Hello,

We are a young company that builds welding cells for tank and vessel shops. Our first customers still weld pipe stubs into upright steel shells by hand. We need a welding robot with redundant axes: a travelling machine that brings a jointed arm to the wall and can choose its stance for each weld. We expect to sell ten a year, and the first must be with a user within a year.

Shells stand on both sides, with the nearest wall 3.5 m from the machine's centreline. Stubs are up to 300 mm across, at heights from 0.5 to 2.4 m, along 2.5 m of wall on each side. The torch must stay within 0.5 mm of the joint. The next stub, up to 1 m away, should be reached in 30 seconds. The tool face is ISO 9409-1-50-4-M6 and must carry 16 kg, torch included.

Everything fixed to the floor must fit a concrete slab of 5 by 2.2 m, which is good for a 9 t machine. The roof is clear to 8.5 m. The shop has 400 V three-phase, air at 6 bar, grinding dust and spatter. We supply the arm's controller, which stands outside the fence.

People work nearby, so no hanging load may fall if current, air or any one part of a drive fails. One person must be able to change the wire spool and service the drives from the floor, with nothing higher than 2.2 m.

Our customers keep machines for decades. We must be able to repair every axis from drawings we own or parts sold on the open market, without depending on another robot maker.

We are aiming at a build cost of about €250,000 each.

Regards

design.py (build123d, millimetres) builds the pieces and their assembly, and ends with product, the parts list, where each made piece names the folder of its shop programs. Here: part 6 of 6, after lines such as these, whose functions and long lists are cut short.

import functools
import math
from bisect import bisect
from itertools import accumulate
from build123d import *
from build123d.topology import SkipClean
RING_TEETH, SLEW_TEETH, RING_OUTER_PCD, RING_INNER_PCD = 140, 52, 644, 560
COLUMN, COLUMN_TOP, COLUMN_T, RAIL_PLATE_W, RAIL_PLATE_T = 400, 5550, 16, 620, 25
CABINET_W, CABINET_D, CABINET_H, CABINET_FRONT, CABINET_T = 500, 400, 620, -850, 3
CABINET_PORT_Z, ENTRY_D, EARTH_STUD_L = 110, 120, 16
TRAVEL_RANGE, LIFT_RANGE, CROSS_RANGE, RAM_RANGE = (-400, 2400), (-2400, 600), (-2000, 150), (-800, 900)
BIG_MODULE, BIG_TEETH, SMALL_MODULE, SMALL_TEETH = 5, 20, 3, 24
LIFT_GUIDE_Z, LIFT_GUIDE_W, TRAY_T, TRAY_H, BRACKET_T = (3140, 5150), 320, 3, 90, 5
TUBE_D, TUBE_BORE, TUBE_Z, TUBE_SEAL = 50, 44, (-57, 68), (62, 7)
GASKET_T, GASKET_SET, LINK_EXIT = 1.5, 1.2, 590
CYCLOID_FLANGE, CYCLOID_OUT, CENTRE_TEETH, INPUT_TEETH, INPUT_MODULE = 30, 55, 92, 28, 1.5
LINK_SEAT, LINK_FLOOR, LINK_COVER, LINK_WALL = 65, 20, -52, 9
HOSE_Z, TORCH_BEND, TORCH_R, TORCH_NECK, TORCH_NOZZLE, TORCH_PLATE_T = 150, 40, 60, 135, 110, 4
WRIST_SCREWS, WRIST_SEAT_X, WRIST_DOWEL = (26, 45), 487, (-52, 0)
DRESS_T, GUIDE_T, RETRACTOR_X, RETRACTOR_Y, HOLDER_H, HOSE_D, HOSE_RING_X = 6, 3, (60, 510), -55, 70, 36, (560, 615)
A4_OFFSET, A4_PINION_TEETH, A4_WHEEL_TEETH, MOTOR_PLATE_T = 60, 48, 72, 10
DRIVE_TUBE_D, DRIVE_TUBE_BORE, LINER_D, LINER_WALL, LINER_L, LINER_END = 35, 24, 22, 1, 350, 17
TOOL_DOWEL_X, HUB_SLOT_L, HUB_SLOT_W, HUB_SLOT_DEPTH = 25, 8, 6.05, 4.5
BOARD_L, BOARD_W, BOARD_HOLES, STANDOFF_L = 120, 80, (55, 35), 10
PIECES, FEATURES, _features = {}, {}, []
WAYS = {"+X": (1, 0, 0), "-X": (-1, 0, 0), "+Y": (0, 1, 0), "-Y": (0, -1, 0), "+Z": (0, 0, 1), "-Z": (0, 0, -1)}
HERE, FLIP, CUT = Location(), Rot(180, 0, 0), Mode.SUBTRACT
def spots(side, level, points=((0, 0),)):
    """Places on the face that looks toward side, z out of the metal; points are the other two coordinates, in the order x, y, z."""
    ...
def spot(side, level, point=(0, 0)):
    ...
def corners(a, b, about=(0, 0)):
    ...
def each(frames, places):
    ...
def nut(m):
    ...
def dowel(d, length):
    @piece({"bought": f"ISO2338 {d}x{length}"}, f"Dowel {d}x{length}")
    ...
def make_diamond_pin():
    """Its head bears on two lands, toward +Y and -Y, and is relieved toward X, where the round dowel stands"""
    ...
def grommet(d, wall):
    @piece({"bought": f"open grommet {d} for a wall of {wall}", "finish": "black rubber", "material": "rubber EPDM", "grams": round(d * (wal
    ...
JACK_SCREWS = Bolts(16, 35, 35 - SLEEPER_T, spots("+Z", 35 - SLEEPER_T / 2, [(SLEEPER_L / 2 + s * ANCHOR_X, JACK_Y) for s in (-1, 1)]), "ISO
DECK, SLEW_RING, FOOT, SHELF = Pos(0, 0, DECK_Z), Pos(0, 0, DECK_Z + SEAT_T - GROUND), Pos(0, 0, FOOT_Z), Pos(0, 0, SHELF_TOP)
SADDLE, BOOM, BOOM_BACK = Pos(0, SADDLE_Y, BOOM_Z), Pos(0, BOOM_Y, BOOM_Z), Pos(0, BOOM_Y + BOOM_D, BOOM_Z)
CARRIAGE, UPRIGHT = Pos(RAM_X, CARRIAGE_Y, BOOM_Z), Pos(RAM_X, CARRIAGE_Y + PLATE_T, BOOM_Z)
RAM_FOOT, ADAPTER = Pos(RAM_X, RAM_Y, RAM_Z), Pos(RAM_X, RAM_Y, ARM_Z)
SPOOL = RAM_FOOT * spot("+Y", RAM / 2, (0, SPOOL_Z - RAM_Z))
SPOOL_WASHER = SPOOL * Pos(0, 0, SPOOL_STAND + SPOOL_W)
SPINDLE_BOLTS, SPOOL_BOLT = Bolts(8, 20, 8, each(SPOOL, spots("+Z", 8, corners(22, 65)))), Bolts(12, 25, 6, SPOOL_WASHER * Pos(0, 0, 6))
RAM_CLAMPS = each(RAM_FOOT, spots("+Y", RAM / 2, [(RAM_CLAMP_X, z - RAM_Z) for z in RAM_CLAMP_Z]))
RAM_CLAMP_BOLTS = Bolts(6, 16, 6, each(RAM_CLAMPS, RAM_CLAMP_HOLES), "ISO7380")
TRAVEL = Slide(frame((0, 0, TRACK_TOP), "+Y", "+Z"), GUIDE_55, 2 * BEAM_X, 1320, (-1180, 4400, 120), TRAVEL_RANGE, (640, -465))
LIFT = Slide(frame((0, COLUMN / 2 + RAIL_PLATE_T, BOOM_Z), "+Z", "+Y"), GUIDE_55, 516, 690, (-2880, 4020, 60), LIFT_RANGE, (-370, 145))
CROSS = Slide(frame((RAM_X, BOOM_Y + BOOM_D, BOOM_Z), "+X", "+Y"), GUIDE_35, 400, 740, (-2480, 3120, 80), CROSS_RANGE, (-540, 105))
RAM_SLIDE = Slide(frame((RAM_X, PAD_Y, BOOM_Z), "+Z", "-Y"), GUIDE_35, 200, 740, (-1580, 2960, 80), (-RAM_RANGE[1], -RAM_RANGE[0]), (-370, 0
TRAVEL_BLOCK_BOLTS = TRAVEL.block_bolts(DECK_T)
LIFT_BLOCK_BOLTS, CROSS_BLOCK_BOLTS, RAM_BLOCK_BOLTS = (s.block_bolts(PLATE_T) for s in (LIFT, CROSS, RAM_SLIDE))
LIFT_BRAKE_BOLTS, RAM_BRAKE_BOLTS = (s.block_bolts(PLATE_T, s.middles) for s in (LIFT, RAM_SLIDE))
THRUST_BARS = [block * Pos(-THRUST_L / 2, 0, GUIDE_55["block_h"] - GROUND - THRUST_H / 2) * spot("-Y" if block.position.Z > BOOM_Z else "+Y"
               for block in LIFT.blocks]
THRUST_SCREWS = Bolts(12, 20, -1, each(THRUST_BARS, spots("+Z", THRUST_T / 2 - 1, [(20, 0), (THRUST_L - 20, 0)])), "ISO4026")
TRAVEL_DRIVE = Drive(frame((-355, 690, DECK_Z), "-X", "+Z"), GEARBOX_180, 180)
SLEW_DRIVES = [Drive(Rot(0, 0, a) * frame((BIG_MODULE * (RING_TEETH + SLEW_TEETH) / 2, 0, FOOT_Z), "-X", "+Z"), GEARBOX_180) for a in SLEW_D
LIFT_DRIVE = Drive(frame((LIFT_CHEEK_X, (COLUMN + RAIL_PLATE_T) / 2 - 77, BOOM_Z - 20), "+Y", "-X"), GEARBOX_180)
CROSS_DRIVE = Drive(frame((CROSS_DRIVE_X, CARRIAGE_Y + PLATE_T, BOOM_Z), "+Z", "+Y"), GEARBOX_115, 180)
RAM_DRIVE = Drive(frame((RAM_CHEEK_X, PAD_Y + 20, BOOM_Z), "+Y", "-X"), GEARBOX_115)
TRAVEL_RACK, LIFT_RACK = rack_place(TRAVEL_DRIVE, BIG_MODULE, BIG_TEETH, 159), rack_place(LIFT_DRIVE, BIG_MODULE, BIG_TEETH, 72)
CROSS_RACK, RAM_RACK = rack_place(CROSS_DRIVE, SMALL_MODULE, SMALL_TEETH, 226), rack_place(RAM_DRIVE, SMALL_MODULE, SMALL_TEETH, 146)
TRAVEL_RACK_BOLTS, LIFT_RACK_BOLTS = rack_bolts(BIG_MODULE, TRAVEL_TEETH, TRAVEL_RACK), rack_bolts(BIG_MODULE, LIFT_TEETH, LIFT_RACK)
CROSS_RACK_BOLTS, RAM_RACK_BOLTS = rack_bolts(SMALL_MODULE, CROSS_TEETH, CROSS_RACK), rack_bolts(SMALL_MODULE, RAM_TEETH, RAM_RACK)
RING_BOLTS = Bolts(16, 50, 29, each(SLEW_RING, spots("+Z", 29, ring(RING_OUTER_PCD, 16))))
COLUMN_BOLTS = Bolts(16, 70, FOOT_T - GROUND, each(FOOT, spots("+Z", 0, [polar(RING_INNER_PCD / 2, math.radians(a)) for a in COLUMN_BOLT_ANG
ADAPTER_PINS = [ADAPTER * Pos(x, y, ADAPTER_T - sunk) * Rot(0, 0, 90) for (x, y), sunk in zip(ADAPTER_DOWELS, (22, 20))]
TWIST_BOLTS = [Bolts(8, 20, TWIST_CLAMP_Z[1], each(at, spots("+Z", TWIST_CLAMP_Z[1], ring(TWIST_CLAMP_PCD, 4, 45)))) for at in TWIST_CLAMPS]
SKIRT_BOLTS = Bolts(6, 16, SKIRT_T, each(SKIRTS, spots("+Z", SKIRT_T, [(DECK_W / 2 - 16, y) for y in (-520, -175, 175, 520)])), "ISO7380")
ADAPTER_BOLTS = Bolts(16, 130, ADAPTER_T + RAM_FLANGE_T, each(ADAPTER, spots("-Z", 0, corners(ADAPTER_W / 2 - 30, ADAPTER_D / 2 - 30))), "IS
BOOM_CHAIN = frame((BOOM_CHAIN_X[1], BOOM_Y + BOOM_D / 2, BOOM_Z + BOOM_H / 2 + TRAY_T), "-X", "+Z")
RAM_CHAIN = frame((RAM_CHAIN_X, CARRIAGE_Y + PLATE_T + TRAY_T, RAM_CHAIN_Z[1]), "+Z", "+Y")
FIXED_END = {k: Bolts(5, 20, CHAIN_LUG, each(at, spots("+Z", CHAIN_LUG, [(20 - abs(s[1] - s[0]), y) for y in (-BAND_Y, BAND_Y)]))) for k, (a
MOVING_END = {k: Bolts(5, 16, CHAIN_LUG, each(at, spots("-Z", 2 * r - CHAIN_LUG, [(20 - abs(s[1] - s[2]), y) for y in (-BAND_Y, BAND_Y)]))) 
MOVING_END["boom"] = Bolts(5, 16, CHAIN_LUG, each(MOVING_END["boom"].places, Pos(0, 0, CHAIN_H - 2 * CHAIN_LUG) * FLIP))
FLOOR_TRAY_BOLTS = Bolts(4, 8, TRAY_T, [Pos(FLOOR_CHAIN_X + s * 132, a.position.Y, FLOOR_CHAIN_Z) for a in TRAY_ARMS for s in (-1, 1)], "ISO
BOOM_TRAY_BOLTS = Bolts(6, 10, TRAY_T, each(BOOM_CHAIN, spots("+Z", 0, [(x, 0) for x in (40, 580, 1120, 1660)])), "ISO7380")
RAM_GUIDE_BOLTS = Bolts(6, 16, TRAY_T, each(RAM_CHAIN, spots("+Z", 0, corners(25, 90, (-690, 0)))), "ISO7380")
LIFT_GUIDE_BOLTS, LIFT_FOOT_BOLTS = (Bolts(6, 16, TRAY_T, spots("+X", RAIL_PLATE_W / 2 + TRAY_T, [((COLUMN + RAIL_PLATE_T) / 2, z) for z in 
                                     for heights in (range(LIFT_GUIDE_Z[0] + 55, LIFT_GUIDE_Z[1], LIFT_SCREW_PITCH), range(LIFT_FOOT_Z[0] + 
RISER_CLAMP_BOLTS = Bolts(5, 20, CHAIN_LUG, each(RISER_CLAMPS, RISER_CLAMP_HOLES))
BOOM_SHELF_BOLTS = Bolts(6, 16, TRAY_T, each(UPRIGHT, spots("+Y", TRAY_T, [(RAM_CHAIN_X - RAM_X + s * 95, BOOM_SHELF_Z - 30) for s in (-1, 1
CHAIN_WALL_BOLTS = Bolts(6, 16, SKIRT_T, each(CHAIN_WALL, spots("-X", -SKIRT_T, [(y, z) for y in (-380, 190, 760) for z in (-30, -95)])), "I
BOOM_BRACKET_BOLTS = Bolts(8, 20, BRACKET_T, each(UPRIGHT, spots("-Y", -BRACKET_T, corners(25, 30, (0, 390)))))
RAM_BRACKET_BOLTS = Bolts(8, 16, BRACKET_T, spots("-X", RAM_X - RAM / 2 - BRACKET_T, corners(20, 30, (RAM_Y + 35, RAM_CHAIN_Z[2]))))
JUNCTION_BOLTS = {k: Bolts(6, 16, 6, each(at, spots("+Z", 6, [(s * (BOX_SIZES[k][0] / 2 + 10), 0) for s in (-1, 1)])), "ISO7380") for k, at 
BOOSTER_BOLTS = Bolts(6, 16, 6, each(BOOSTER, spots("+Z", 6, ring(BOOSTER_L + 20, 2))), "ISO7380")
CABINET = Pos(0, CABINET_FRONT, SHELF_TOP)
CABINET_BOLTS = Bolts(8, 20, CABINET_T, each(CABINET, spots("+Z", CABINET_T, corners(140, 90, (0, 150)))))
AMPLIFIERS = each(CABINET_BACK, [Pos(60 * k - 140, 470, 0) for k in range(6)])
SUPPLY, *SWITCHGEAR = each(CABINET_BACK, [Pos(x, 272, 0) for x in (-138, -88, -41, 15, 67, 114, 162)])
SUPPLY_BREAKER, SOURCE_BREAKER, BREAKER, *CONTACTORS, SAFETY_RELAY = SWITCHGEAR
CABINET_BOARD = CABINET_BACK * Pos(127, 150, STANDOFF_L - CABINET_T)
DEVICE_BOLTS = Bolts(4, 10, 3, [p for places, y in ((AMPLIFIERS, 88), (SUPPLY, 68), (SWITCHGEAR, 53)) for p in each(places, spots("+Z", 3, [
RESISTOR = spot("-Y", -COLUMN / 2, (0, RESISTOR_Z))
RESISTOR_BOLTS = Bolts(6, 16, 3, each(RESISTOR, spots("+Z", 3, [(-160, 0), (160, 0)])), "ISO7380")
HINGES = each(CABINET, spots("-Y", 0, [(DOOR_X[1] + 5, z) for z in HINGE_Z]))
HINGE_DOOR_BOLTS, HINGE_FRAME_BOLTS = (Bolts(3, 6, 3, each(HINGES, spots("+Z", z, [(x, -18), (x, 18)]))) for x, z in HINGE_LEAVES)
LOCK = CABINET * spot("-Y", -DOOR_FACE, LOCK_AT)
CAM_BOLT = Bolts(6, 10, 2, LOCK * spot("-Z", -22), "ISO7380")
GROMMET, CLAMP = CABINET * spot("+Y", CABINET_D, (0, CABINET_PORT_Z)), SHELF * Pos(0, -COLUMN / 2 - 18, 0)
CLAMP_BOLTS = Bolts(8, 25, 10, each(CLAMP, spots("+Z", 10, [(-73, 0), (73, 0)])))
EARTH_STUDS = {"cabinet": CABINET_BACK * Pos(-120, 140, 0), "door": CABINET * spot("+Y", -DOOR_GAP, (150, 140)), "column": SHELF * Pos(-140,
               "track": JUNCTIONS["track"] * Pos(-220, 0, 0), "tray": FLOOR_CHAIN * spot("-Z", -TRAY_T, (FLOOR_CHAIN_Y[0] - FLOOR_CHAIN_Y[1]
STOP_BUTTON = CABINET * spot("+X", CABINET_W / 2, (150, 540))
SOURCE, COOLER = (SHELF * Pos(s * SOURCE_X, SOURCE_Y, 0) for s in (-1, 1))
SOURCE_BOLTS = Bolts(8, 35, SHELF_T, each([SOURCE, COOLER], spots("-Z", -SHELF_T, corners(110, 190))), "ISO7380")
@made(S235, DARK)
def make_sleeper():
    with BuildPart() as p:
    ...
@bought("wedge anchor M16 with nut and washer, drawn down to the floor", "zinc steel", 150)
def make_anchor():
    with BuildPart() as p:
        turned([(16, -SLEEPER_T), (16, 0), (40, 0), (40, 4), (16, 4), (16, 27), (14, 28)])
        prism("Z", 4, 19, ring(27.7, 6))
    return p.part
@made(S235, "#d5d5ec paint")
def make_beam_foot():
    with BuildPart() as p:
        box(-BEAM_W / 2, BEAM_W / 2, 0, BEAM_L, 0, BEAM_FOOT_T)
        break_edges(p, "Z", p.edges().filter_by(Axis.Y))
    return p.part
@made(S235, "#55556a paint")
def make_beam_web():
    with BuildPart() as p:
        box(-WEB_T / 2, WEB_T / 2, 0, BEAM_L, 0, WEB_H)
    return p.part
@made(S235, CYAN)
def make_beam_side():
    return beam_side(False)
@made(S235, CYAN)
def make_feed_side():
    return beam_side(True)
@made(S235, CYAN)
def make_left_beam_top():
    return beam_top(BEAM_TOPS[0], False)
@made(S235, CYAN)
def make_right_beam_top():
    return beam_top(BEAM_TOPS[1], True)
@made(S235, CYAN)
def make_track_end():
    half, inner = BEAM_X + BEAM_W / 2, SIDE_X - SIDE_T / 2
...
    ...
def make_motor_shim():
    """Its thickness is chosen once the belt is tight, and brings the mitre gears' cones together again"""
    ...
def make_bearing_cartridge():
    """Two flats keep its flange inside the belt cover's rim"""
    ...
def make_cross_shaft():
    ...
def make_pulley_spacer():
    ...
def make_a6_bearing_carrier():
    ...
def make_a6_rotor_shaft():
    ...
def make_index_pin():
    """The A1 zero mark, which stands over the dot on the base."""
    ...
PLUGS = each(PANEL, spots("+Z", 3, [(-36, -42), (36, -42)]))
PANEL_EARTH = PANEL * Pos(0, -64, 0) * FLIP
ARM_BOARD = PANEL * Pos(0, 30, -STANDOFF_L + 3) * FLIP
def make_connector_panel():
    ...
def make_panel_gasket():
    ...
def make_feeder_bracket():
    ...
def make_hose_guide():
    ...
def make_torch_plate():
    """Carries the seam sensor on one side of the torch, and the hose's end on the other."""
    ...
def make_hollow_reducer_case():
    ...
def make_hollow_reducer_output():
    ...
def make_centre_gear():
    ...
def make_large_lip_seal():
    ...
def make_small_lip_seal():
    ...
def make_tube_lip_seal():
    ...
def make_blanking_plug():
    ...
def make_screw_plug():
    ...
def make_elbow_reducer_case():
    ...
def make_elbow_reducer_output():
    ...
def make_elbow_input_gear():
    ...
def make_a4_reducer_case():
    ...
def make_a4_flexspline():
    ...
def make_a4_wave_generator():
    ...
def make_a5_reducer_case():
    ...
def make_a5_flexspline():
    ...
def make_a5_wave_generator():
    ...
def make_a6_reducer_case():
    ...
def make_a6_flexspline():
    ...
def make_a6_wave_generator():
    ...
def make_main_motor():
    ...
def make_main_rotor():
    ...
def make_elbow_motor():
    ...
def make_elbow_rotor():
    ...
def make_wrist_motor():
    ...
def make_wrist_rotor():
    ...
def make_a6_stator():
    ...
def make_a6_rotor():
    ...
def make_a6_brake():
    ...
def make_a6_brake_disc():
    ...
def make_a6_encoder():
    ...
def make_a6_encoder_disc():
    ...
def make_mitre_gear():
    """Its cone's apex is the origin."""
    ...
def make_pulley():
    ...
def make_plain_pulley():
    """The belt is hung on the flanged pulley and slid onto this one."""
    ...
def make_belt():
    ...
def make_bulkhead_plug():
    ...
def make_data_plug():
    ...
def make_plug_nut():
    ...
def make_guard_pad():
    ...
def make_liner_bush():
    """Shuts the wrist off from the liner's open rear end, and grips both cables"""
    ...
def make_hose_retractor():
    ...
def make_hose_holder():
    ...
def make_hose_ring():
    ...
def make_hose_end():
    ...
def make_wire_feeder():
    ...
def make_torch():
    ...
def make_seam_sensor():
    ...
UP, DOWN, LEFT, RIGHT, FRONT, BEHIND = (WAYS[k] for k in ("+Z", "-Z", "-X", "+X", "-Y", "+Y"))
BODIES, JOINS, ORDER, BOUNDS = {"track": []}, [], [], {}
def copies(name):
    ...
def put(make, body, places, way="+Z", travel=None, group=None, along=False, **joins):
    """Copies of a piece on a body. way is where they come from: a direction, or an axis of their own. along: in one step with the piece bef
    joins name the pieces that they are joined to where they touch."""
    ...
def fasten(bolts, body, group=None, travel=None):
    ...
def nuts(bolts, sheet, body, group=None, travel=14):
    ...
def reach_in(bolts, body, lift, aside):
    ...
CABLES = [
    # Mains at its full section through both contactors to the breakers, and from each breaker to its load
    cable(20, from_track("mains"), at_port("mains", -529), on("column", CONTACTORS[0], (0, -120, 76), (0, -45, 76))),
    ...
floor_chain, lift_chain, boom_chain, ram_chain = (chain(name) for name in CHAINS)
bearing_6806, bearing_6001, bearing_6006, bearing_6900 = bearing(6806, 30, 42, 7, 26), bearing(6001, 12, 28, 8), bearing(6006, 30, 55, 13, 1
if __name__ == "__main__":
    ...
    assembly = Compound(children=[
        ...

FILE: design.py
        *put(make_ram_rail_brake, "carriage", RAM_SLIDE.middles, "+X", RAM_SLIDE.run_on, group="ram"),  # Ram rail brake
        *put(make_small_guide_block, "carriage", RAM_SLIDE.blocks[2:], "+X", RAM_SLIDE.run_on, group="ram"),  # Small guide block
        *fasten(RAM_BLOCK_BOLTS, "carriage", "carriage"),  # Cap screw M8x35
        *fasten(RAM_BRAKE_BOLTS, "carriage", "carriage"),  # Cap screw M8x35
        *put(make_ram_chain_bracket, "ram", RAM_BRACKET, LEFT),  # Ram chain bracket
        *fasten(RAM_BRACKET_BOLTS, "ram"),  # Cap screw M8x16
        *put(make_ram_clamp, "ram", RAM_CLAMPS),  # Ram clamp
        *fasten(RAM_CLAMP_BOLTS, "ram"),  # Button screw M6x16
        *put(make_spool_spindle, "ram", SPOOL),  # Spool spindle
        *fasten(SPINDLE_BOLTS, "ram"),  # Cap screw M8x20
        *put(make_wire_spool, "ram", SPOOL),  # Wire spool
        *put(make_large_end_washer, "ram", SPOOL_WASHER),  # Large end washer
        *fasten(SPOOL_BOLT, "ram"),  # Cap screw M12x25
        *put(LIGHT_GEARBOX[0], "carriage", RAM_DRIVE.at, group="ram drive"),  # Light gearbox
        *put(LIGHT_GEARBOX[1], "ram pinion", RAM_DRIVE.at, group="ram drive", along=True),  # Light gearbox shaft
        *put(LIGHT_GEARBOX[2], "ram rotor", RAM_DRIVE.at, group="ram drive", along=True),  # Light gearbox sun
        *put(make_ram_motor, "carriage", RAM_DRIVE.motor, group="ram drive"),  # Ram motor
        *put(make_ram_rotor, "ram rotor", RAM_DRIVE.shaft, group="ram drive", along=True),  # Ram rotor
        *fasten(RAM_DRIVE.motor_bolts, "carriage", "ram drive"),  # Cap screw M6x20
        *put(make_small_pinion, "ram pinion", RAM_DRIVE.pinion, "-Z", group="ram drive"),  # Small pinion
        *put(make_small_end_washer, "ram pinion", RAM_DRIVE.washer, group="ram drive"),  # Small end washer
        *fasten(RAM_DRIVE.end_bolt, "ram pinion", "ram drive"),  # Cap screw M10x25
        *fasten(RAM_DRIVE.bolts, "carriage"),  # Cap screw M8x25
        *put(make_boom_chain_bracket, "carriage", UPRIGHT, UP),  # Boom chain bracket
        *fasten(BOOM_BRACKET_BOLTS, "carriage"),  # Cap screw M8x20
        *fasten(BOOM_SHELF_BOLTS, "carriage"),  # Button screw M6x16
        *nuts(BOOM_SHELF_BOLTS, BRACKET_T, "carriage"),  # Nut M6
        *put(boom_chain[0], "boom", BOOM_CHAIN, UP, 1200),  # Boom chain run
        *put(boom_chain[1], "carriage", BOOM_CHAIN, along=True),  # Boom chain loop
        *fasten(FIXED_END["boom"], "boom"),  # Cap screw M5x20
        *fasten(MOVING_END["boom"], "carriage"),  # Cap screw M5x16
        *put(ram_chain[0], "carriage", RAM_CHAIN, UP, 1600),  # Ram chain run
        *put(ram_chain[1], "ram", RAM_CHAIN, along=True),  # Ram chain loop
        *fasten(FIXED_END["ram"], "carriage"),  # Cap screw M5x20
        *nuts(FIXED_END["ram"], TRAY_T, "carriage"),  # Nut M5
        *fasten(MOVING_END["ram"], "ram"),  # Cap screw M5x16
        *put(grommet(ENTRY_D, COLUMN_T), "column", SHELF * spot("-Y", -COLUMN / 2, (0, CABINET_PORT_Z)), snap="Column front"),  # Grommet 120x16
        *put(make_cabinet_shell, "column", CABINET, group="cabinet"),  # Cabinet shell
        *put(make_cabinet_front, "column", CABINET, FRONT, group="cabinet", weld="Cabinet shell"),  # Cabinet front
        *put(make_cabinet_floor, "column", CABINET, DOWN, group="cabinet", weld="Cabinet shell, Cabinet front"),  # Cabinet floor
        *put(make_cabinet_roof, "column", CABINET * Pos(0, 0, CABINET_H - CABINET_T), group="cabinet", weld="Cabinet shell, Cabinet front"),  # Cabinet roof

        *put(make_earth_stud, "column", EARTH_STUDS["cabinet"], travel=450, group="cabinet", weld="Cabinet shell"),  # Earth stud
        *put(make_standoff, "column", each(CABINET_BOARD, spots("+Z", -STANDOFF_L, corners(*BOARD_HOLES))), "-Z", group="cabinet", press="Cabinet shell"),  # Standoff
        *put(make_brake_board, "column", CABINET_BOARD, group="cabinet", travel=450),  # Brake board
        *fasten(board_bolts(CABINET_BOARD), "column", "cabinet"),  # Cap screw M3x6
        *put(make_servo_amplifier, "column", AMPLIFIERS, travel=450, group="cabinet"),  # Servo amplifier
        *put(make_power_supply, "column", SUPPLY, travel=450, group="cabinet"),  # Power supply
        *put(make_contactor, "column", CONTACTORS, travel=450, group="cabinet"),  # Contactor
        *put(make_safety_relay, "column", SAFETY_RELAY, travel=450, group="cabinet"),  # Safety relay
        *put(make_supply_breaker, "column", SUPPLY_BREAKER, travel=450, group="cabinet"),  # Supply breaker
        *put(make_source_breaker, "column", SOURCE_BREAKER, travel=450, group="cabinet"),  # Source breaker
        *put(make_branch_breaker, "column", BREAKER, travel=450, group="cabinet"),  # Branch breaker
        *fasten(DEVICE_BOLTS, "column", "cabinet"),  # Cap screw M4x10
        *nuts(DEVICE_BOLTS, CABINET_T, "column", "cabinet"),  # Nut M4
        *put(make_stop_button, "column", STOP_BUTTON, group="cabinet", snap="Cabinet shell"),  # Stop button
        *put(make_door_gasket, "column", CABINET, FRONT, group="cabinet", glue="Cabinet front"),  # Door gasket
        *put(make_cable_grommet, "column", GROMMET, group="cabinet", snap="Cabinet shell"),  # Cable grommet
        *put(make_cable_clamp, "column", CLAMP),  # Cable clamp
        *fasten(CLAMP_BOLTS, "column"),  # Cap screw M8x25
        *put(make_braking_resistor, "column", RESISTOR),  # Braking resistor
        *fasten(RESISTOR_BOLTS, "column"),  # Button screw M6x16
        *reach_in(CABINET_BOLTS, "column", 140, lambda p: (0, -500, 0)),  # Cap screw M8x20
        *put(make_cabinet_door, "column", CABINET, FRONT, group="door"),  # Cabinet door
        *put(make_earth_stud, "column", EARTH_STUDS["door"], group="door", weld="Cabinet door"),  # Earth stud
        *put(make_door_lock, "column", LOCK, group="door", snap="Cabinet door"),  # Door lock
        *put(make_lock_cam, "column", LOCK, "-Z", group="door"),  # Lock cam
        *fasten(CAM_BOLT, "column", "door"),  # Button screw M6x10
        *put(make_door_hinge, "column", HINGES),  # Door hinge
        *fasten(HINGE_DOOR_BOLTS, "column"),  # Cap screw M3x6
        *fasten(HINGE_FRAME_BOLTS, "column"),  # Cap screw M3x6
        *put(make_welding_source, "column", SOURCE),  # Welding source
        *put(make_torch_cooler, "column", COOLER),  # Torch cooler
        *fasten(SOURCE_BOLTS, "column"),  # Button screw M8x35
        *put(make_arm_base, "ram", ARM, group="arm"),  # Arm base
        *put(make_tube_lip_seal, "ram", A1_GEAR, "-Z", group="arm", press="Arm base"),  # Tube lip seal
        *put(make_blanking_plug, "ram", each(ARM, BASE_TOP_TOOLING), group="arm", press="Arm base"),  # Blanking plug
        *put(make_turret, "turret", TURRET, group="turret"),  # Turret
        *put(make_screw_plug, "turret", each(TURRET, A1_PORTS + A2_PORTS), group="turret"),  # Screw plug
        *put(make_centre_tube, "turret", A1_GEAR, group="turret", glue="Turret"),  # Centre tube
        *put(make_hollow_reducer_case, "turret", A1_GEAR, group="turret"),  # Hollow reducer case
        *put(make_hollow_reducer_output, "ram", A1_GEAR, group="turret", along=True),  # Hollow reducer output
        *put(make_centre_gear, "A1 centre gear", A1_GEAR * Rot(0, 0, 180 / CENTRE_TEETH), group="turret", along=True),  # Centre gear
        *put(make_large_lip_seal, "turret", A1_GEAR, group="turret", press="Hollow reducer case"),  # Large lip seal
        *fasten(A1_CASE_BOLTS, "turret", "turret"),  # Cap screw M10x45
        *put(make_centre_tube, "turret", A2_GEAR, group="turret", glue="Turret"),  # Centre tube
        *put(make_hollow_reducer_case, "turret", A2_GEAR, group="turret"),  # Hollow reducer case
        *put(make_hollow_reducer_output, "link", A2_GEAR, group="turret", along=True),  # Hollow reducer output
        *put(make_centre_gear, "A2 centre gear", A2_GEAR * Rot(0, 0, 180 / CENTRE_TEETH), group="turret", along=True),  # Centre gear
        *put(make_large_lip_seal, "turret", A2_GEAR, group="turret", press="Hollow reducer case"),  # Large lip seal
        *fasten(A2_CASE_BOLTS, "turret", "turret"),  # Cap screw M10x45
        *fasten(A1_OUT_BOLTS, "ram", "arm", 320),  # Cap screw M12x50
        *put(make_panel_gasket, "ram", PANEL, group="arm"),  # Panel gasket
        *put(make_connector_panel, "ram", PANEL, group="panel"),  # Connector panel
        *put(make_standoff, "ram", each(ARM_BOARD, spots("+Z", -STANDOFF_L, corners(*BOARD_HOLES))), "-Z", group="panel", press="Connector panel"),  # Standoff
        *put(make_brake_board, "ram", ARM_BOARD, group="panel"),  # Brake board
        *fasten(board_bolts(ARM_BOARD), "ram", "panel"),  # Cap screw M3x6
        *put(make_earth_stud, "ram", PANEL_EARTH, group="panel", weld="Connector panel"),  # Earth stud
        *put(make_bulkhead_plug, "ram", PLUGS[0], group="panel"),  # Bulkhead plug
        *put(make_data_plug, "ram", PLUGS[1], group="panel"),  # Data plug
        *put(make_plug_nut, "ram", each(PLUGS, Pos(0, 0, -3) * FLIP), group="panel"),  # Plug nut
        *fasten(PANEL_BOLTS, "ram", "arm"),  # Button screw M5x12
        *put(make_arm_adapter, "ram", ADAPTER, group="adapter"),  # Arm adapter
        *put(dowel(12, 40), "ram", [BASE_PINS[0], ADAPTER_PINS[0]], group="adapter", press="Arm adapter"),  # Dowel 12x40
        *put(make_diamond_pin, "ram", [BASE_PINS[1], ADAPTER_PINS[1]], group="adapter", press="Arm adapter"),  # Diamond pin
        *fasten(FOOT_BOLTS, "ram", "arm"),  # Cap screw M16x55
        *put(make_index_pin, "turret", INDEX_PIN, group="turret"),  # Index pin
        *fasten(INDEX_BOLT, "turret", "turret"),  # Cap screw M10x55
        *put(make_guard_pad, "turret", GUARD_BOLTS.seen_from(HERE, GUARD_BOLTS.grip), group="turret"),  # Guard pad
        *put(make_turret_guard, "turret", TURRET, "-Z", 160, "turret"),  # Turret guard
        *fasten(GUARD_BOLTS, "turret", "turret"),  # Button screw M5x12
        *put(make_main_motor, "turret", A1_MOTOR, group="A1 motor"),  # Main motor
        *put(make_main_rotor, "A1 rotor", A1_SHAFT, group="A1 motor", along=True),  # Main rotor
        *put(make_input_pinion, "A1 rotor", A1_SHAFT, "-Z", group="A1 motor"),  # Input pinion
        *fasten(A1_GRUB, "A1 rotor", "A1 motor"),  # Set screw M5x6
        *fasten(A1_MOTOR_BOLTS, "turret", "arm"),  # Cap screw M8x25
        *put(make_main_motor, "turret", A2_MOTOR, group="A2 motor"),  # Main motor
        *put(make_main_rotor, "A2 rotor", A2_SHAFT, group="A2 motor", along=True),  # Main rotor
        *put(make_input_pinion, "A2 rotor", A2_SHAFT, "-Z", group="A2 motor"),  # Input pinion
        *fasten(A2_GRUB, "A2 rotor", "A2 motor"),  # Set screw M5x6
        *fasten(A2_MOTOR_BOLTS, "turret", "arm"),  # Cap screw M8x25
        *put(make_link_arm, "link", LINK, group="link"),  # Link arm
        *put(make_tube_lip_seal, "link", A2_GEAR, "-Z", group="link", press="Link arm"),  # Tube lip seal
        *put(grommet(TUBE_D, 13), "link", LINK * Pos(LINK_EXIT, 0, 44.3), group="link", snap="Link arm"),  # Grommet 50x13
        *put(make_shoulder_clamp_ring, "link", A2_GEAR * Pos(0, 0, CYCLOID_OUT + LINK_FLOOR), travel=160, group="arm"),  # Shoulder clamp ring
        *fasten(A2_OUT_BOLTS, "link", "arm", 160),  # Cap screw M12x45
        *put(make_shoulder_cap, "link", LINK_CAPS[0], group="arm"),  # Shoulder cap
        *fasten(SHOULDER_CAP_BOLTS, "link", "arm"),  # Button screw M5x16
        *put(make_arm_housing, "elbow", ELBOW, group="elbow"),  # Arm housing
        *put(make_screw_plug, "elbow", each(ELBOW, A3_PORTS), group="elbow"),  # Screw plug
        *put(make_elbow_reducer_case, "elbow", A3_GEAR, group="elbow"),  # Elbow reducer case
        *put(make_elbow_reducer_output, "link", A3_GEAR, group="elbow", along=True),  # Elbow reducer output
        *put(make_elbow_input_gear, "A3 rotor", A3_GEAR, group="elbow", along=True),  # Elbow input gear
        *put(make_small_lip_seal, "elbow", A3_GEAR, group="elbow", press="Elbow reducer case"),  # Small lip seal
        *fasten(A3_CASE_BOLTS, "elbow", "elbow"),  # Cap screw M6x45
        *put(make_elbow_motor, "elbow", A3_MOTOR, group="elbow"),  # Elbow motor
        *put(make_elbow_rotor, "A3 rotor", A3_MOTOR, group="elbow", along=True),  # Elbow rotor
        *fasten(A3_MOTOR_BOLTS, "elbow", "elbow"),  # Cap screw M8x25
        *put(make_motor_plate, "elbow", MOTOR_PLATE, group="motor plate"),  # Motor plate
        *put(bearing_6806[1], "elbow", A4_TUBE * Pos(0, 0, -7), group="motor plate", press="Motor plate"),  # Outer ring 6806
        *put(bearing_6806[0], "A4 tube", A4_TUBE * Pos(0, 0, -7), group="motor plate", along=True),  # Inner ring 6806
        *put(make_screw_plug, "elbow", each(MOTOR_PLATE, A4_PORTS), group="motor plate"),  # Screw plug
        *fasten(MOTOR_PLATE_BOLTS, "elbow", "elbow"),  # Cap screw M5x20
        *put(make_a4_reducer_case, "elbow", A4_GEAR, group="A4 reducer"),  # A4 reducer case
        *put(make_a4_flexspline, "forearm", A4_GEAR, group="A4 reducer", along=True),  # A4 flexspline
        *put(make_a4_wave_generator, "A4 tube", A4_INPUT, group="A4 reducer", along=True),  # A4 wave generator
        *put(make_a4_drive_tube, "A4 tube", A4_TUBE, group="A4 tube", press="Inner ring 6806"),  # A4 drive tube
        *put(A4_WHEEL_KEY.make, "A4 tube", each(A4_TUBE, [A4_WHEEL_KEY.at, A4_INPUT_KEY.at]), group="A4 tube"),  # Key 5x3x14
        *fasten(A4_INPUT_GRUB, "A4 tube", "A4 reducer"),  # Set screw M4x6
        *put(make_a4_wheel, "A4 tube", A4_WHEEL, "-Z", group="A4 reducer"),  # A4 wheel
        *fasten(A4_WHEEL_GRUB, "A4 tube", "A4 reducer"),  # Set screw M4x6
        *fasten(A4_CASE_BOLTS, "elbow", "elbow"),  # Cap screw M4x30
        *put(make_liner_guide, "elbow", LINER_GUIDE, group="elbow"),  # Liner guide
        *fasten(LINER_GUIDE_BOLTS, "elbow", "elbow"),  # Cap screw M3x12
        *put(make_wrist_motor, "elbow", A4_MOTOR, group="A4 motor"),  # Wrist motor
        *put(make_wrist_rotor, "A4 rotor", A4_SHAFT, group="A4 motor", along=True),  # Wrist rotor
        *put(make_a4_pinion, "A4 rotor", A4_PINION, group="A4 motor"),  # A4 pinion
        *fasten(A4_PINION_GRUB, "A4 rotor", "A4 motor"),  # Set screw M4x6
        *fasten(A4_MOTOR_BOLTS, "elbow", "elbow"),  # Cap screw M5x16
        *put(make_elbow_clamp_ring, "link", A3_GEAR * Pos(0, 0, CYCLOID_OUT + LINK_FLOOR), travel=160, group="arm"),  # Elbow clamp ring
        *fasten(A3_OUT_BOLTS, "link", "arm", 160),  # Cap screw M10x40
        *put(make_elbow_cap, "link", LINK_CAPS[1], group="arm"),  # Elbow cap
        *fasten(ELBOW_CAP_BOLTS, "link", "arm"),  # Button screw M5x16
        *put(make_forearm_barrel, "forearm", BARREL, group="arm"),  # Forearm barrel
        *fasten(A4_OUT_BOLTS, "forearm", "arm", 220),  # Cap screw M6x20
        *put(dowel(6, 16), "forearm", BARREL * Pos(*WRIST_DOWEL, BARREL_L - 8), group="arm", press="Forearm barrel"),  # Dowel 6x16
        *put(make_cable_liner, "forearm", BARREL * Pos(0, 0, LINER_END - LINER_L), travel=540, group="arm", glue="Forearm barrel"),  # Cable liner
        *put(make_liner_bush, "forearm", BARREL * Pos(0, 0, LINER_END), travel=200, group="arm", glue="Cable liner"),  # Liner bush
        *put(make_wrist_fork, "forearm", ELBOW, group="wrist"),  # Wrist fork
        *put(make_bearing_cartridge, "forearm", CROSS_SHAFT, group="cartridge"),  # Bearing cartridge
        *put(make_cross_shaft, "A5 cross shaft", MITRE_2, group="cross shaft"),  # Cross shaft
        *put(bearing_6001[0], "A5 cross shaft", CROSS_SHAFT * Pos(0, 0, 40), "+Z", group="cross shaft", press="Cross shaft"),  # Inner ring 6001
        *put(bearing_6001[1], "forearm", CROSS_SHAFT * Pos(0, 0, 40), group="cross shaft", along=True, press="Bearing cartridge"),  # Outer ring 6001
        *put(bearing_6001[1], "forearm", CROSS_SHAFT * Pos(0, 0, 66), "+Z", group="cartridge", press="Bearing cartridge"),  # Outer ring 6001
        *put(bearing_6001[0], "A5 cross shaft", CROSS_SHAFT * Pos(0, 0, 66), group="cartridge", along=True, press="Cross shaft"),  # Inner ring 6001
        *put(MITRE_KEY.make, "A5 cross shaft", MITRE_2 * MITRE_KEY.at, group="cartridge"),  # Key 5x5x14
        *put(make_mitre_gear, "A5 cross shaft", MITRE_2, "-Z", group="cartridge"),  # Mitre gear
        *fasten(MITRE_GRUBS[1], "A5 cross shaft", "cartridge"),  # Set screw M4x6
        *put(make_pulley_spacer, "A5 cross shaft", CROSS_SHAFT * Pos(0, 0, 74), group="cartridge"),  # Pulley spacer
        *put(PULLEY_KEY.make, "A5 cross shaft", MITRE_2 * PULLEY_KEY.at, group="cartridge"),  # Key 4x4x12
        *fasten(CARTRIDGE_BOLTS, "forearm", "wrist"),  # Cap screw M4x12
        *put(make_hand, "hand", HAND, group="wrist"),  # Hand
        *put(make_a5_reducer_case, "forearm", A5_GEAR, "-Z", group="wrist"),  # A5 reducer case
        *put(make_a5_flexspline, "hand", A5_GEAR, group="wrist", along=True),  # A5 flexspline
        *put(make_a5_wave_generator, "A5 input", A5_GEAR, group="wrist", along=True),  # A5 wave generator
        *fasten(A5_CASE_BOLTS, "forearm", "wrist"),  # Cap screw M5x20
        *fasten(A5_OUT_BOLTS, "hand", "wrist", 130),  # Cap screw M6x16
        *put(make_wrist_pin, "hand", WRIST_PIN, group="wrist", press="Hand"),  # Wrist pin
        *put(bearing_6006[1], "forearm", WRIST_PIN * Pos(0, 0, 15), group="wrist", press="Wrist fork"),  # Outer ring 6006
        *put(bearing_6006[0], "hand", WRIST_PIN * Pos(0, 0, 15), group="wrist", along=True, press="Wrist pin"),  # Inner ring 6006
        *put(make_pulley, "A5 cross shaft", PULLEYS[0], group="wrist"),  # Pulley
        *fasten(PULLEY_GRUBS[0], "A5 cross shaft", "wrist"),  # Set screw M4x6
        *put(make_plain_pulley, "A5 input", PULLEYS[1], group="wrist"),  # Plain pulley
        *fasten(PULLEY_GRUBS[1], "A5 input", "wrist"),  # Set screw M4x6
        *put(make_belt, "forearm", BELT, group="wrist"),  # Belt
        *put(make_motor_shim, "forearm", A5_MOTOR, travel=200, group="wrist"),  # Motor shim
        *put(make_wrist_motor, "forearm", A5_MOTOR, group="A5 motor"),  # Wrist motor
        *put(make_wrist_rotor, "A5 rotor", A5_MOTOR, group="A5 motor", along=True),  # Wrist rotor
        *put(make_mitre_gear, "A5 rotor", MITRE_1, "-Z", group="A5 motor"),  # Mitre gear
        *fasten(MITRE_GRUBS[0], "A5 rotor", "A5 motor"),  # Set screw M4x6
        *fasten(A5_MOTOR_BOLTS, "forearm", "wrist", 200),  # Cap screw M5x20
        *put(make_belt_cover, "forearm", ELBOW, BEHIND, group="wrist"),  # Belt cover
        *fasten(BELT_COVER_BOLTS, "forearm", "wrist"),  # Cap screw M4x30
        *put(make_cable_cover, "forearm", ELBOW, FRONT, group="wrist"),  # Cable cover
        *fasten(CABLE_COVER_BOLTS, "forearm", "wrist"),  # Cap screw M4x20
        *put(make_a6_bearing_carrier, "hand", CARRIER, group="A6 motor"),  # A6 bearing carrier
        *put(make_a6_rotor_shaft, "A6 rotor", CARRIER, group="A6 shaft"),  # A6 rotor shaft
        *put(bearing_6900[0], "A6 rotor", CARRIER * Pos(0, 0, 12), "-Z", group="A6 shaft", press="A6 rotor shaft"),  # Inner ring 6900
        *put(bearing_6900[1], "hand", CARRIER * Pos(0, 0, 12), group="A6 shaft", along=True, press="A6 bearing carrier"),  # Outer ring 6900
        *put(bearing_6900[1], "hand", CARRIER, "-Z", group="A6 motor", press="A6 bearing carrier"),  # Outer ring 6900
        *put(bearing_6900[0], "A6 rotor", CARRIER, group="A6 motor", along=True, press="A6 rotor shaft"),  # Inner ring 6900
        *put(make_a6_rotor, "A6 rotor", CARRIER, group="A6 motor", glue="A6 rotor shaft"),  # A6 rotor
        *put(make_a6_brake, "hand", CARRIER, "-Z", group="A6 motor"),  # A6 brake
        *put(make_a6_brake_disc, "A6 rotor", CARRIER, group="A6 motor", along=True),  # A6 brake disc
        *fasten(BRAKE_BOLTS, "hand", "A6 motor"),  # Cap screw M3x25
        *put(make_a6_encoder, "hand", CARRIER, "-Z", group="A6 motor"),  # A6 encoder
        *put(make_a6_encoder_disc, "A6 rotor", CARRIER, group="A6 motor", along=True, glue="A6 rotor shaft"),  # A6 encoder disc
        *fasten(ENCODER_BOLTS, "hand", "A6 motor"),  # Cap screw M3x12
        *fasten(CARRIER_GRUBS, "hand", "wrist"),  # Set screw M5x10
        *put(make_a6_stator, "hand", CARRIER, group="wrist"),  # A6 stator
        *fasten(STATOR_GRUBS, "hand", "wrist"),  # Set screw M5x10
        *put(make_a6_wave_generator, "A6 rotor", A6_GEAR, group="wrist"),  # A6 wave generator
        *fasten(A6_INPUT_GRUB, "A6 rotor", "wrist"),  # Set screw M3x5
        *put(make_a6_reducer_case, "hand", A6_GEAR, group="wrist"),  # A6 reducer case
        *put(make_a6_flexspline, "flange", A6_GEAR, group="wrist", along=True),  # A6 flexspline
        *fasten(A6_CASE_BOLTS, "hand", "wrist"),  # Cap screw M4x16
        *put(make_flange_hub, "flange", FLANGE, group="wrist"),  # Flange hub
        *fasten(A6_OUT_BOLTS, "flange", "wrist"),  # Cap screw M5x12
        *put(make_tool_flange, "flange", FLANGE, group="tool flange"),  # Tool flange
        *put(dowel(6, 24), "flange", FLANGE * Pos(TOOL_DOWEL_X, 0, -16), group="tool flange", press="Tool flange"),  # Dowel 6x24
        *fasten(HUB_BOLTS, "flange", "wrist"),  # Cap screw M4x12
        *fasten(WRIST_BOLTS, "forearm", "arm"),  # Cap screw M6x60
        *put(make_feeder_bracket, "elbow", DRESS, group="feeder"),  # Feeder bracket
        *put(make_wire_feeder, "elbow", FEEDER, group="feeder"),  # Wire feeder
        *fasten(FEEDER_BOLTS, "elbow", "feeder"),  # Button screw M6x16
        *put(make_hose_guide, "elbow", DRESS, group="arm"),  # Hose guide
        *fasten(DRESS_BOLTS, "elbow", "arm"),  # Cap screw M8x25
        *put(make_hose_holder, "link", HOLDERS[0], group="arm"),  # Hose holder
        *put(make_hose_holder, "elbow", HOLDERS[1], group="arm"),  # Hose holder
        *put(nut(8), "elbow", HOLDERS[1] * Pos(0, 0, -GUIDE_T) * FLIP, group="arm"),  # Nut M8
        *put(make_hose_retractor, "elbow", DRESS, group="arm"),  # Hose retractor
        *fasten(RETRACTOR_BOLTS[0], "elbow", "arm"),  # Cap screw M6x16
        *fasten(RETRACTOR_BOLTS[1], "elbow", "arm"),  # Cap screw M6x16
        *nuts(RETRACTOR_BOLTS[1], 0, "elbow", "arm"),  # Nut M6
        *put(make_hose_ring, "elbow", [ELBOW * spot("+X", x, (RETRACTOR_Y, HOSE_Z)) for x in HOSE_RING_X], DOWN, group="arm"),  # Hose ring
        *put(make_torch_plate, "flange", FLANGE, group="arm"),  # Torch plate
        *put(make_torch, "flange", FLANGE, group="arm"),  # Torch
        *fasten(TOOL_BOLTS, "flange", "arm"),  # Cap screw M6x20
        *put(make_seam_sensor, "flange", FLANGE, "+X", group="arm"),  # Seam sensor
        *fasten(SENSOR_BOLTS, "flange", "arm"),  # Cap screw M5x12
        *put(make_hose_end, "flange", HOSE_END, travel=40, group="arm"),  # Hose end
        *put(make_plug_nut, "flange", HOSE_END * Pos(0, 0, -TORCH_PLATE_T) * FLIP, group="arm"),  # Plug nut
        *fasten(ADAPTER_BOLTS, "ram"),  # Bolt M16x130
        *nuts(ADAPTER_BOLTS, 0, "ram", travel=110),  # Nut M16
    ])

    def joint(name, kind, on, moves, place, axis="+Z", travel=None):
        way = (place * Pos(WAYS[axis])).position - place.position
        return {"name": name, "type": kind, "on": on, "moves": moves, "at": place.position, "axis": [round(v, 6) for v in way], **({"range": travel} if travel else {})}

    def spins(body, on, place):
        return joint(body, "hinge", on, body, place)

    def geared(follows, drive, ratio, follower, driver, **more):
        return {"follows": follows, "drive": drive, "ratio": ratio, "between": [follower, driver], **more}

    def on_body(body, name):
        return next(copy for copy in copies(name) if copy in BODIES[body])

    # Each carrier axis: the body that carries its drive, the drive, its gearbox and ratio, the pinion's degrees for a mm or a degree, pinion, rack.
    per_mm = lambda module, teeth: 360 / (math.pi * module * teeth)
    carrier_axes = {"travel": ("deck", TRAVEL_DRIVE, "Travel", TRAVEL_RATIO, per_mm(BIG_MODULE, BIG_TEETH), "Large pinion", "Travel rack-1"),
                    "slew": ("column", SLEW_DRIVES[0], "Heavy", HEAVY_RATIO, RING_TEETH / SLEW_TEETH, "Slew pinion", "Slew outer ring-1"),
                    "slew 2": ("column", SLEW_DRIVES[1], "Heavy", HEAVY_RATIO, RING_TEETH / SLEW_TEETH, "Slew pinion", "Slew outer ring-1"),
                    "lift": ("boom", LIFT_DRIVE, "Heavy", HEAVY_RATIO, per_mm(BIG_MODULE, BIG_TEETH), "Large pinion", "Lift rack-1"),
                    "cross": ("carriage", CROSS_DRIVE, "Light", LIGHT_RATIO, -per_mm(SMALL_MODULE, SMALL_TEETH), "Small pinion", "Cross rack-1"),
                    "ram": ("carriage", RAM_DRIVE, "Light", LIGHT_RATIO, -per_mm(SMALL_MODULE, SMALL_TEETH), "Small pinion", "Ram rack-1")}
    approach = {"travel": 450, "slew": -15, "lift": -200, "cross": -500, "ram": -200}
    weld_pass = [{f"A{k + 1}": angle for k, angle in enumerate(pose)} for pose in (
        (4, 5, -35, 101, -24, 66), (14, 10, -32, 84, -33, 37), (16, 12, -18, 63, -40, 17), (10, 10, -1, 45, -44, -3), (-1, 5, 10, 29, -43, -31),
        (-12, 0, 10, 17, -33, -62), (-17, -4, -2, 15, -17, -106), (-11, -1, -20, 83, -11, -223), (4, 5, -35, 101, -24, -294))]
    product = {
        "name": "Redundant-axis welding robot",
        "yearly": 10,

        "pieces": {name: entry for name, entry in PIECES.items() if copies(name)},
        "bodies": BODIES,
        # Welds are MAG fillets, and arc stud welds at the earth studs. Glue in round seats is retaining compound, which heat loosens.
        # Screws go in with thread locker, and the faces of reducers, arm motors, caps and wrist covers with liquid gasket; neither is listed
        "joins": JOINS,
        "joints": [
            joint("travel", "slide", "track", "deck", DECK, "+Y", TRAVEL_RANGE),
            joint("slew", "hinge", "deck", "column", SLEW_RING, "+Z", (-180, 180)),
            joint("lift", "slide", "column", "boom", SADDLE, "+Z", LIFT_RANGE),
            joint("cross", "slide", "boom", "carriage", CARRIAGE, "+X", CROSS_RANGE),
            joint("ram", "slide", "carriage", "ram", UPRIGHT, "+Z", RAM_RANGE),
            joint("A1", "hinge", "ram", "turret", TURRET, "+Z", (-185, 185)),
            joint("A2", "hinge", "turret", "link", A2_GEAR, "-Z", (-95, 155)),
            joint("A3", "hinge", "link", "elbow", A3_GEAR, "-Z", (-228, 85)),
            joint("A4", "hinge", "elbow", "forearm", A4_GEAR, "+Z", (-350, 350)),
            joint("A5", "hinge", "forearm", "hand", A5_GEAR, "+Z", (-130, 130)),
            joint("A6", "hinge", "hand", "flange", A6_GEAR, "+Z", (-350, 350)),
            *[spins(f"{axis} {part}", row[0], row[1].at) for axis, row in carrier_axes.items() for part in ("pinion", "rotor")],
            spins("A1 centre gear", "turret", A1_GEAR), spins("A1 rotor", "turret", A1_SHAFT),
            spins("A2 centre gear", "turret", A2_GEAR), spins("A2 rotor", "turret", A2_SHAFT),
            spins("A3 rotor", "elbow", A3_GEAR),
            spins("A4 tube", "elbow", A4_TUBE), spins("A4 rotor", "elbow", A4_SHAFT),
            spins("A5 input", "forearm", PULLEYS[1]), spins("A5 cross shaft", "forearm", PULLEYS[0]), spins("A5 rotor", "forearm", A5_MOTOR),
            spins("A6 rotor", "hand", CARRIER)],
        "stops": [{"joint": name, "at": end, "between": [f"Stop block-{striker}", f"Buffer-{buffer}"]}
                  for name, ends, striker, buffers in (("travel", TRAVEL_RANGE, 3, (1, 2)), ("lift", LIFT_RANGE, 6, (3, 4)), ("cross", CROSS_RANGE, 9, (5, 6)), ("ram", RAM_RANGE, 10, (8, 7)))
                  for end, buffer in zip(ends, buffers)],
        "couples": [
            *[couple for axis, (_, _, title, ratio, rate, gear, toothed) in carrier_axes.items() for couple in (
                geared(f"{axis} pinion", axis.split()[0], rate, on_body(f"{axis} pinion", gear), toothed),
                geared(f"{axis} rotor", f"{axis} pinion", ratio, on_body(f"{axis} rotor", f"{title} gearbox sun"), on_body(f"{axis} pinion", f"{title} gearbox shaft"), unit=True))],
            geared("A1 centre gear", "A1", -35.75, "Centre gear-1", "Hollow reducer output-1", unit=True),
            geared("A1 rotor", "A1 centre gear", CENTRE_TEETH / INPUT_TEETH, "Input pinion-1", "Centre gear-1"),
            geared("A2 centre gear", "A2", -36.75, "Centre gear-2", "Hollow reducer output-2", unit=True),
            geared("A2 rotor", "A2 centre gear", CENTRE_TEETH / INPUT_TEETH, "Input pinion-2", "Centre gear-2"),
            geared("A3 rotor", "A3", 126, "Elbow input gear-1", "Elbow reducer output-1", unit=True),
            geared("A4 tube", "A4", -50, "A4 wave generator-1", "A4 flexspline-1", unit=True),
            geared("A4 rotor", "A4 tube", A4_WHEEL_TEETH / A4_PINION_TEETH, "A4 pinion-1", "A4 wheel-1"),
            geared("A5 input", "A5", 80, "A5 wave generator-1", "A5 flexspline-1", unit=True),
            {"follows": "A5 cross shaft", "drive": "A5 input", "between": ["Pulley-1", "Plain pulley-1"], "belt": "Belt-1"},
            geared("A5 rotor", "A5 cross shaft", -1, "Mitre gear-1", "Mitre gear-2"),
            geared("A6 rotor", "A6", -50, "A6 wave generator-1", "A6 flexspline-1", unit=True)],
        # Ratings: the motor's torque through its gearing and losses, or the reducer's own limit where that is lower.
        "drives": [{"joint": name, "by": by, "rated": rated, "peak": peak, "speed": speed, "brake": True} for name, by, rated, peak, speed in (
            ("travel", ["Axis motor-1", "Axis rotor-1"], 8000, 20000, 75),
            ("slew", ["Axis motor-2", "Axis rotor-2"], 3200, 5800, 5),
            ("lift", ["Axis motor-4", "Axis rotor-4"], 24000, 43000, 17.5),
            ("cross", ["Axis motor-5", "Axis rotor-5"], 8000, 15000, 80),
            ("ram", ["Ram motor-1", "Ram rotor-1"], 10500, 15000, 80),
            ("A1", ["Main motor-1", "Main rotor-1"], 920, 2450, 200),
            ("A2", ["Main motor-2", "Main rotor-2"], 920, 2450, 175),
            ("A3", ["Elbow motor-1", "Elbow rotor-1"], 410, 1030, 190),
            ("A4", ["Wrist motor-1", "Wrist rotor-1"], 51, 127, 430),
            ("A5", ["Wrist motor-2", "Wrist rotor-2"], 44, 96, 430),
            ("A6", ["A6 stator-1", "A6 rotor-1"], 21, 44, 630))],
        "tools": [{"on": "Tool flange-1", "at": FLANGE.position, "payload_kg": 16}],  # the rated load includes torch and sensor, and is taken at the flange's face
        # Rails: 400 V three-phase with earth, 40 A: lockable main switch and breaker in the feed box on the track, floor chain, two safety contactors in series;
        #   from there by the 25 A breaker to the welding source, and by the 16 A breaker to the six amplifiers (2 A each, 8 A peak) and the cooler (1 A).
        #   24 V, 10 A: the cabinet's supply, fed ahead of the contactors by the 4 A breaker, to the safety relay and the amplifiers' logic.
        #   The controller stands outside the cell's fence: its 400 V, 30 A and 24 V, 6 A come by the 22 mm harness to the first plug on the arm's base, its 12 mm data cable to the second.
        # Slew: the eleven lines that cross it are torsion-rated robot cables and polyurethane hoses, good for 180 degrees a metre each way.
        # Inside the arm the lines twist further than a jacketed cable can: each is a robot harness of loose, greased, fine-stranded ETFE cores in a braided sleeve, potted where it passes the liner's bush.
        # Bus: 8 mm from the controller through the amplifiers to the welding source (arc, gas, wire speed and current out; arc struck and faults back).
        # Travel, slew (two), lift, cross and ram: amplifiers 1 to 6, each with one 12 mm hybrid cable to motor, brake (0.5 A) and encoder.
        # Stop: both channels of the cabinet's button lie in series with those of pendant, fence and gate (8 mm cable, which also brings the reset button and takes the stop to the arm's controller).
        #   The safety relay has the axes ramped down and the arc cut at once; 0.5 s later it takes away safe torque off, both contactors and the brakes' 24 V, each by two contacts.
        #   It resets only by hand, and only if both mirror contacts have closed.
        # Brake boards: J1 the switched 24 V (from the safety relay; in the arm, from the controller's safe brake output), J2 to J7 one fused output for each brake.
        # Rail brakes: shop air of 6 bar by the 8 mm polyurethane hose to the booster on the saddle, and 20 bar from there by 8 mm braided hose rated for 40 bar or more.
        #   Their valves hang on the brake outputs of amplifiers 4 and 6, by the sensors' cable and junction boxes.
        #   They close at every standstill, without air or current, and when the motor no longer feels the weight.
        # Overtravel sensors, two on each slide, switch about 20 mm before the buffers: 5 mm leads; travel to amplifier 1, the others by the junction boxes and an 8 mm cable to amplifier 6.
        # A1 and A2: 13 mm hybrid cables, A3: 12 mm, A4 to A6: 9 mm; power and brake cores from the first plug, encoder pairs from the second. With the sensors' line they fill 40% of the A1 tube.
        # Seam and collision sensor: in the torch hose to the feeder, by the 7 mm line to the second plug, and on to the controller's Ethernet and stop inputs.
        # Earth: the mains' core to the studs of track, tray, cabinet, door and column; each moving link by the earth core of its motor's cable.
        # Heat: the cabinet's 120 W leave through its 1.3 square metres of wall, at a rise of 17 K. Lowering gives 270 W from the boom and 450 W from the ram to the resistor on the column.
        # Welding, 400 A: source, 26 mm package, feeder, hose, torch; back from the work by the feed box's socket and the 16 mm lead.
        #   The wire runs 4 m from the spool on the ram to the feeder, in bends of 180 radius.
        "cables": CABLES,
        "order": ORDER,
        "show": [{"move": {**approach, **weld_pass[0]}, "seconds": 1.8}, *[{"move": pose, "seconds": 0.35, "steady": True} for pose in weld_pass[1:]],
                 {"move": dict.fromkeys([*approach, *weld_pass[0]], 0), "seconds": 1.6}],
        "stands": False,
        "mounted": copies("Sleeper") + copies("Anchor"),  # the anchors go 120 into the concrete and are drawn only down to the floor
        "spec": {"grams": 7500000, "volts": 400, "mates": [["Tool flange-1", "PCD 50"]]},
    }
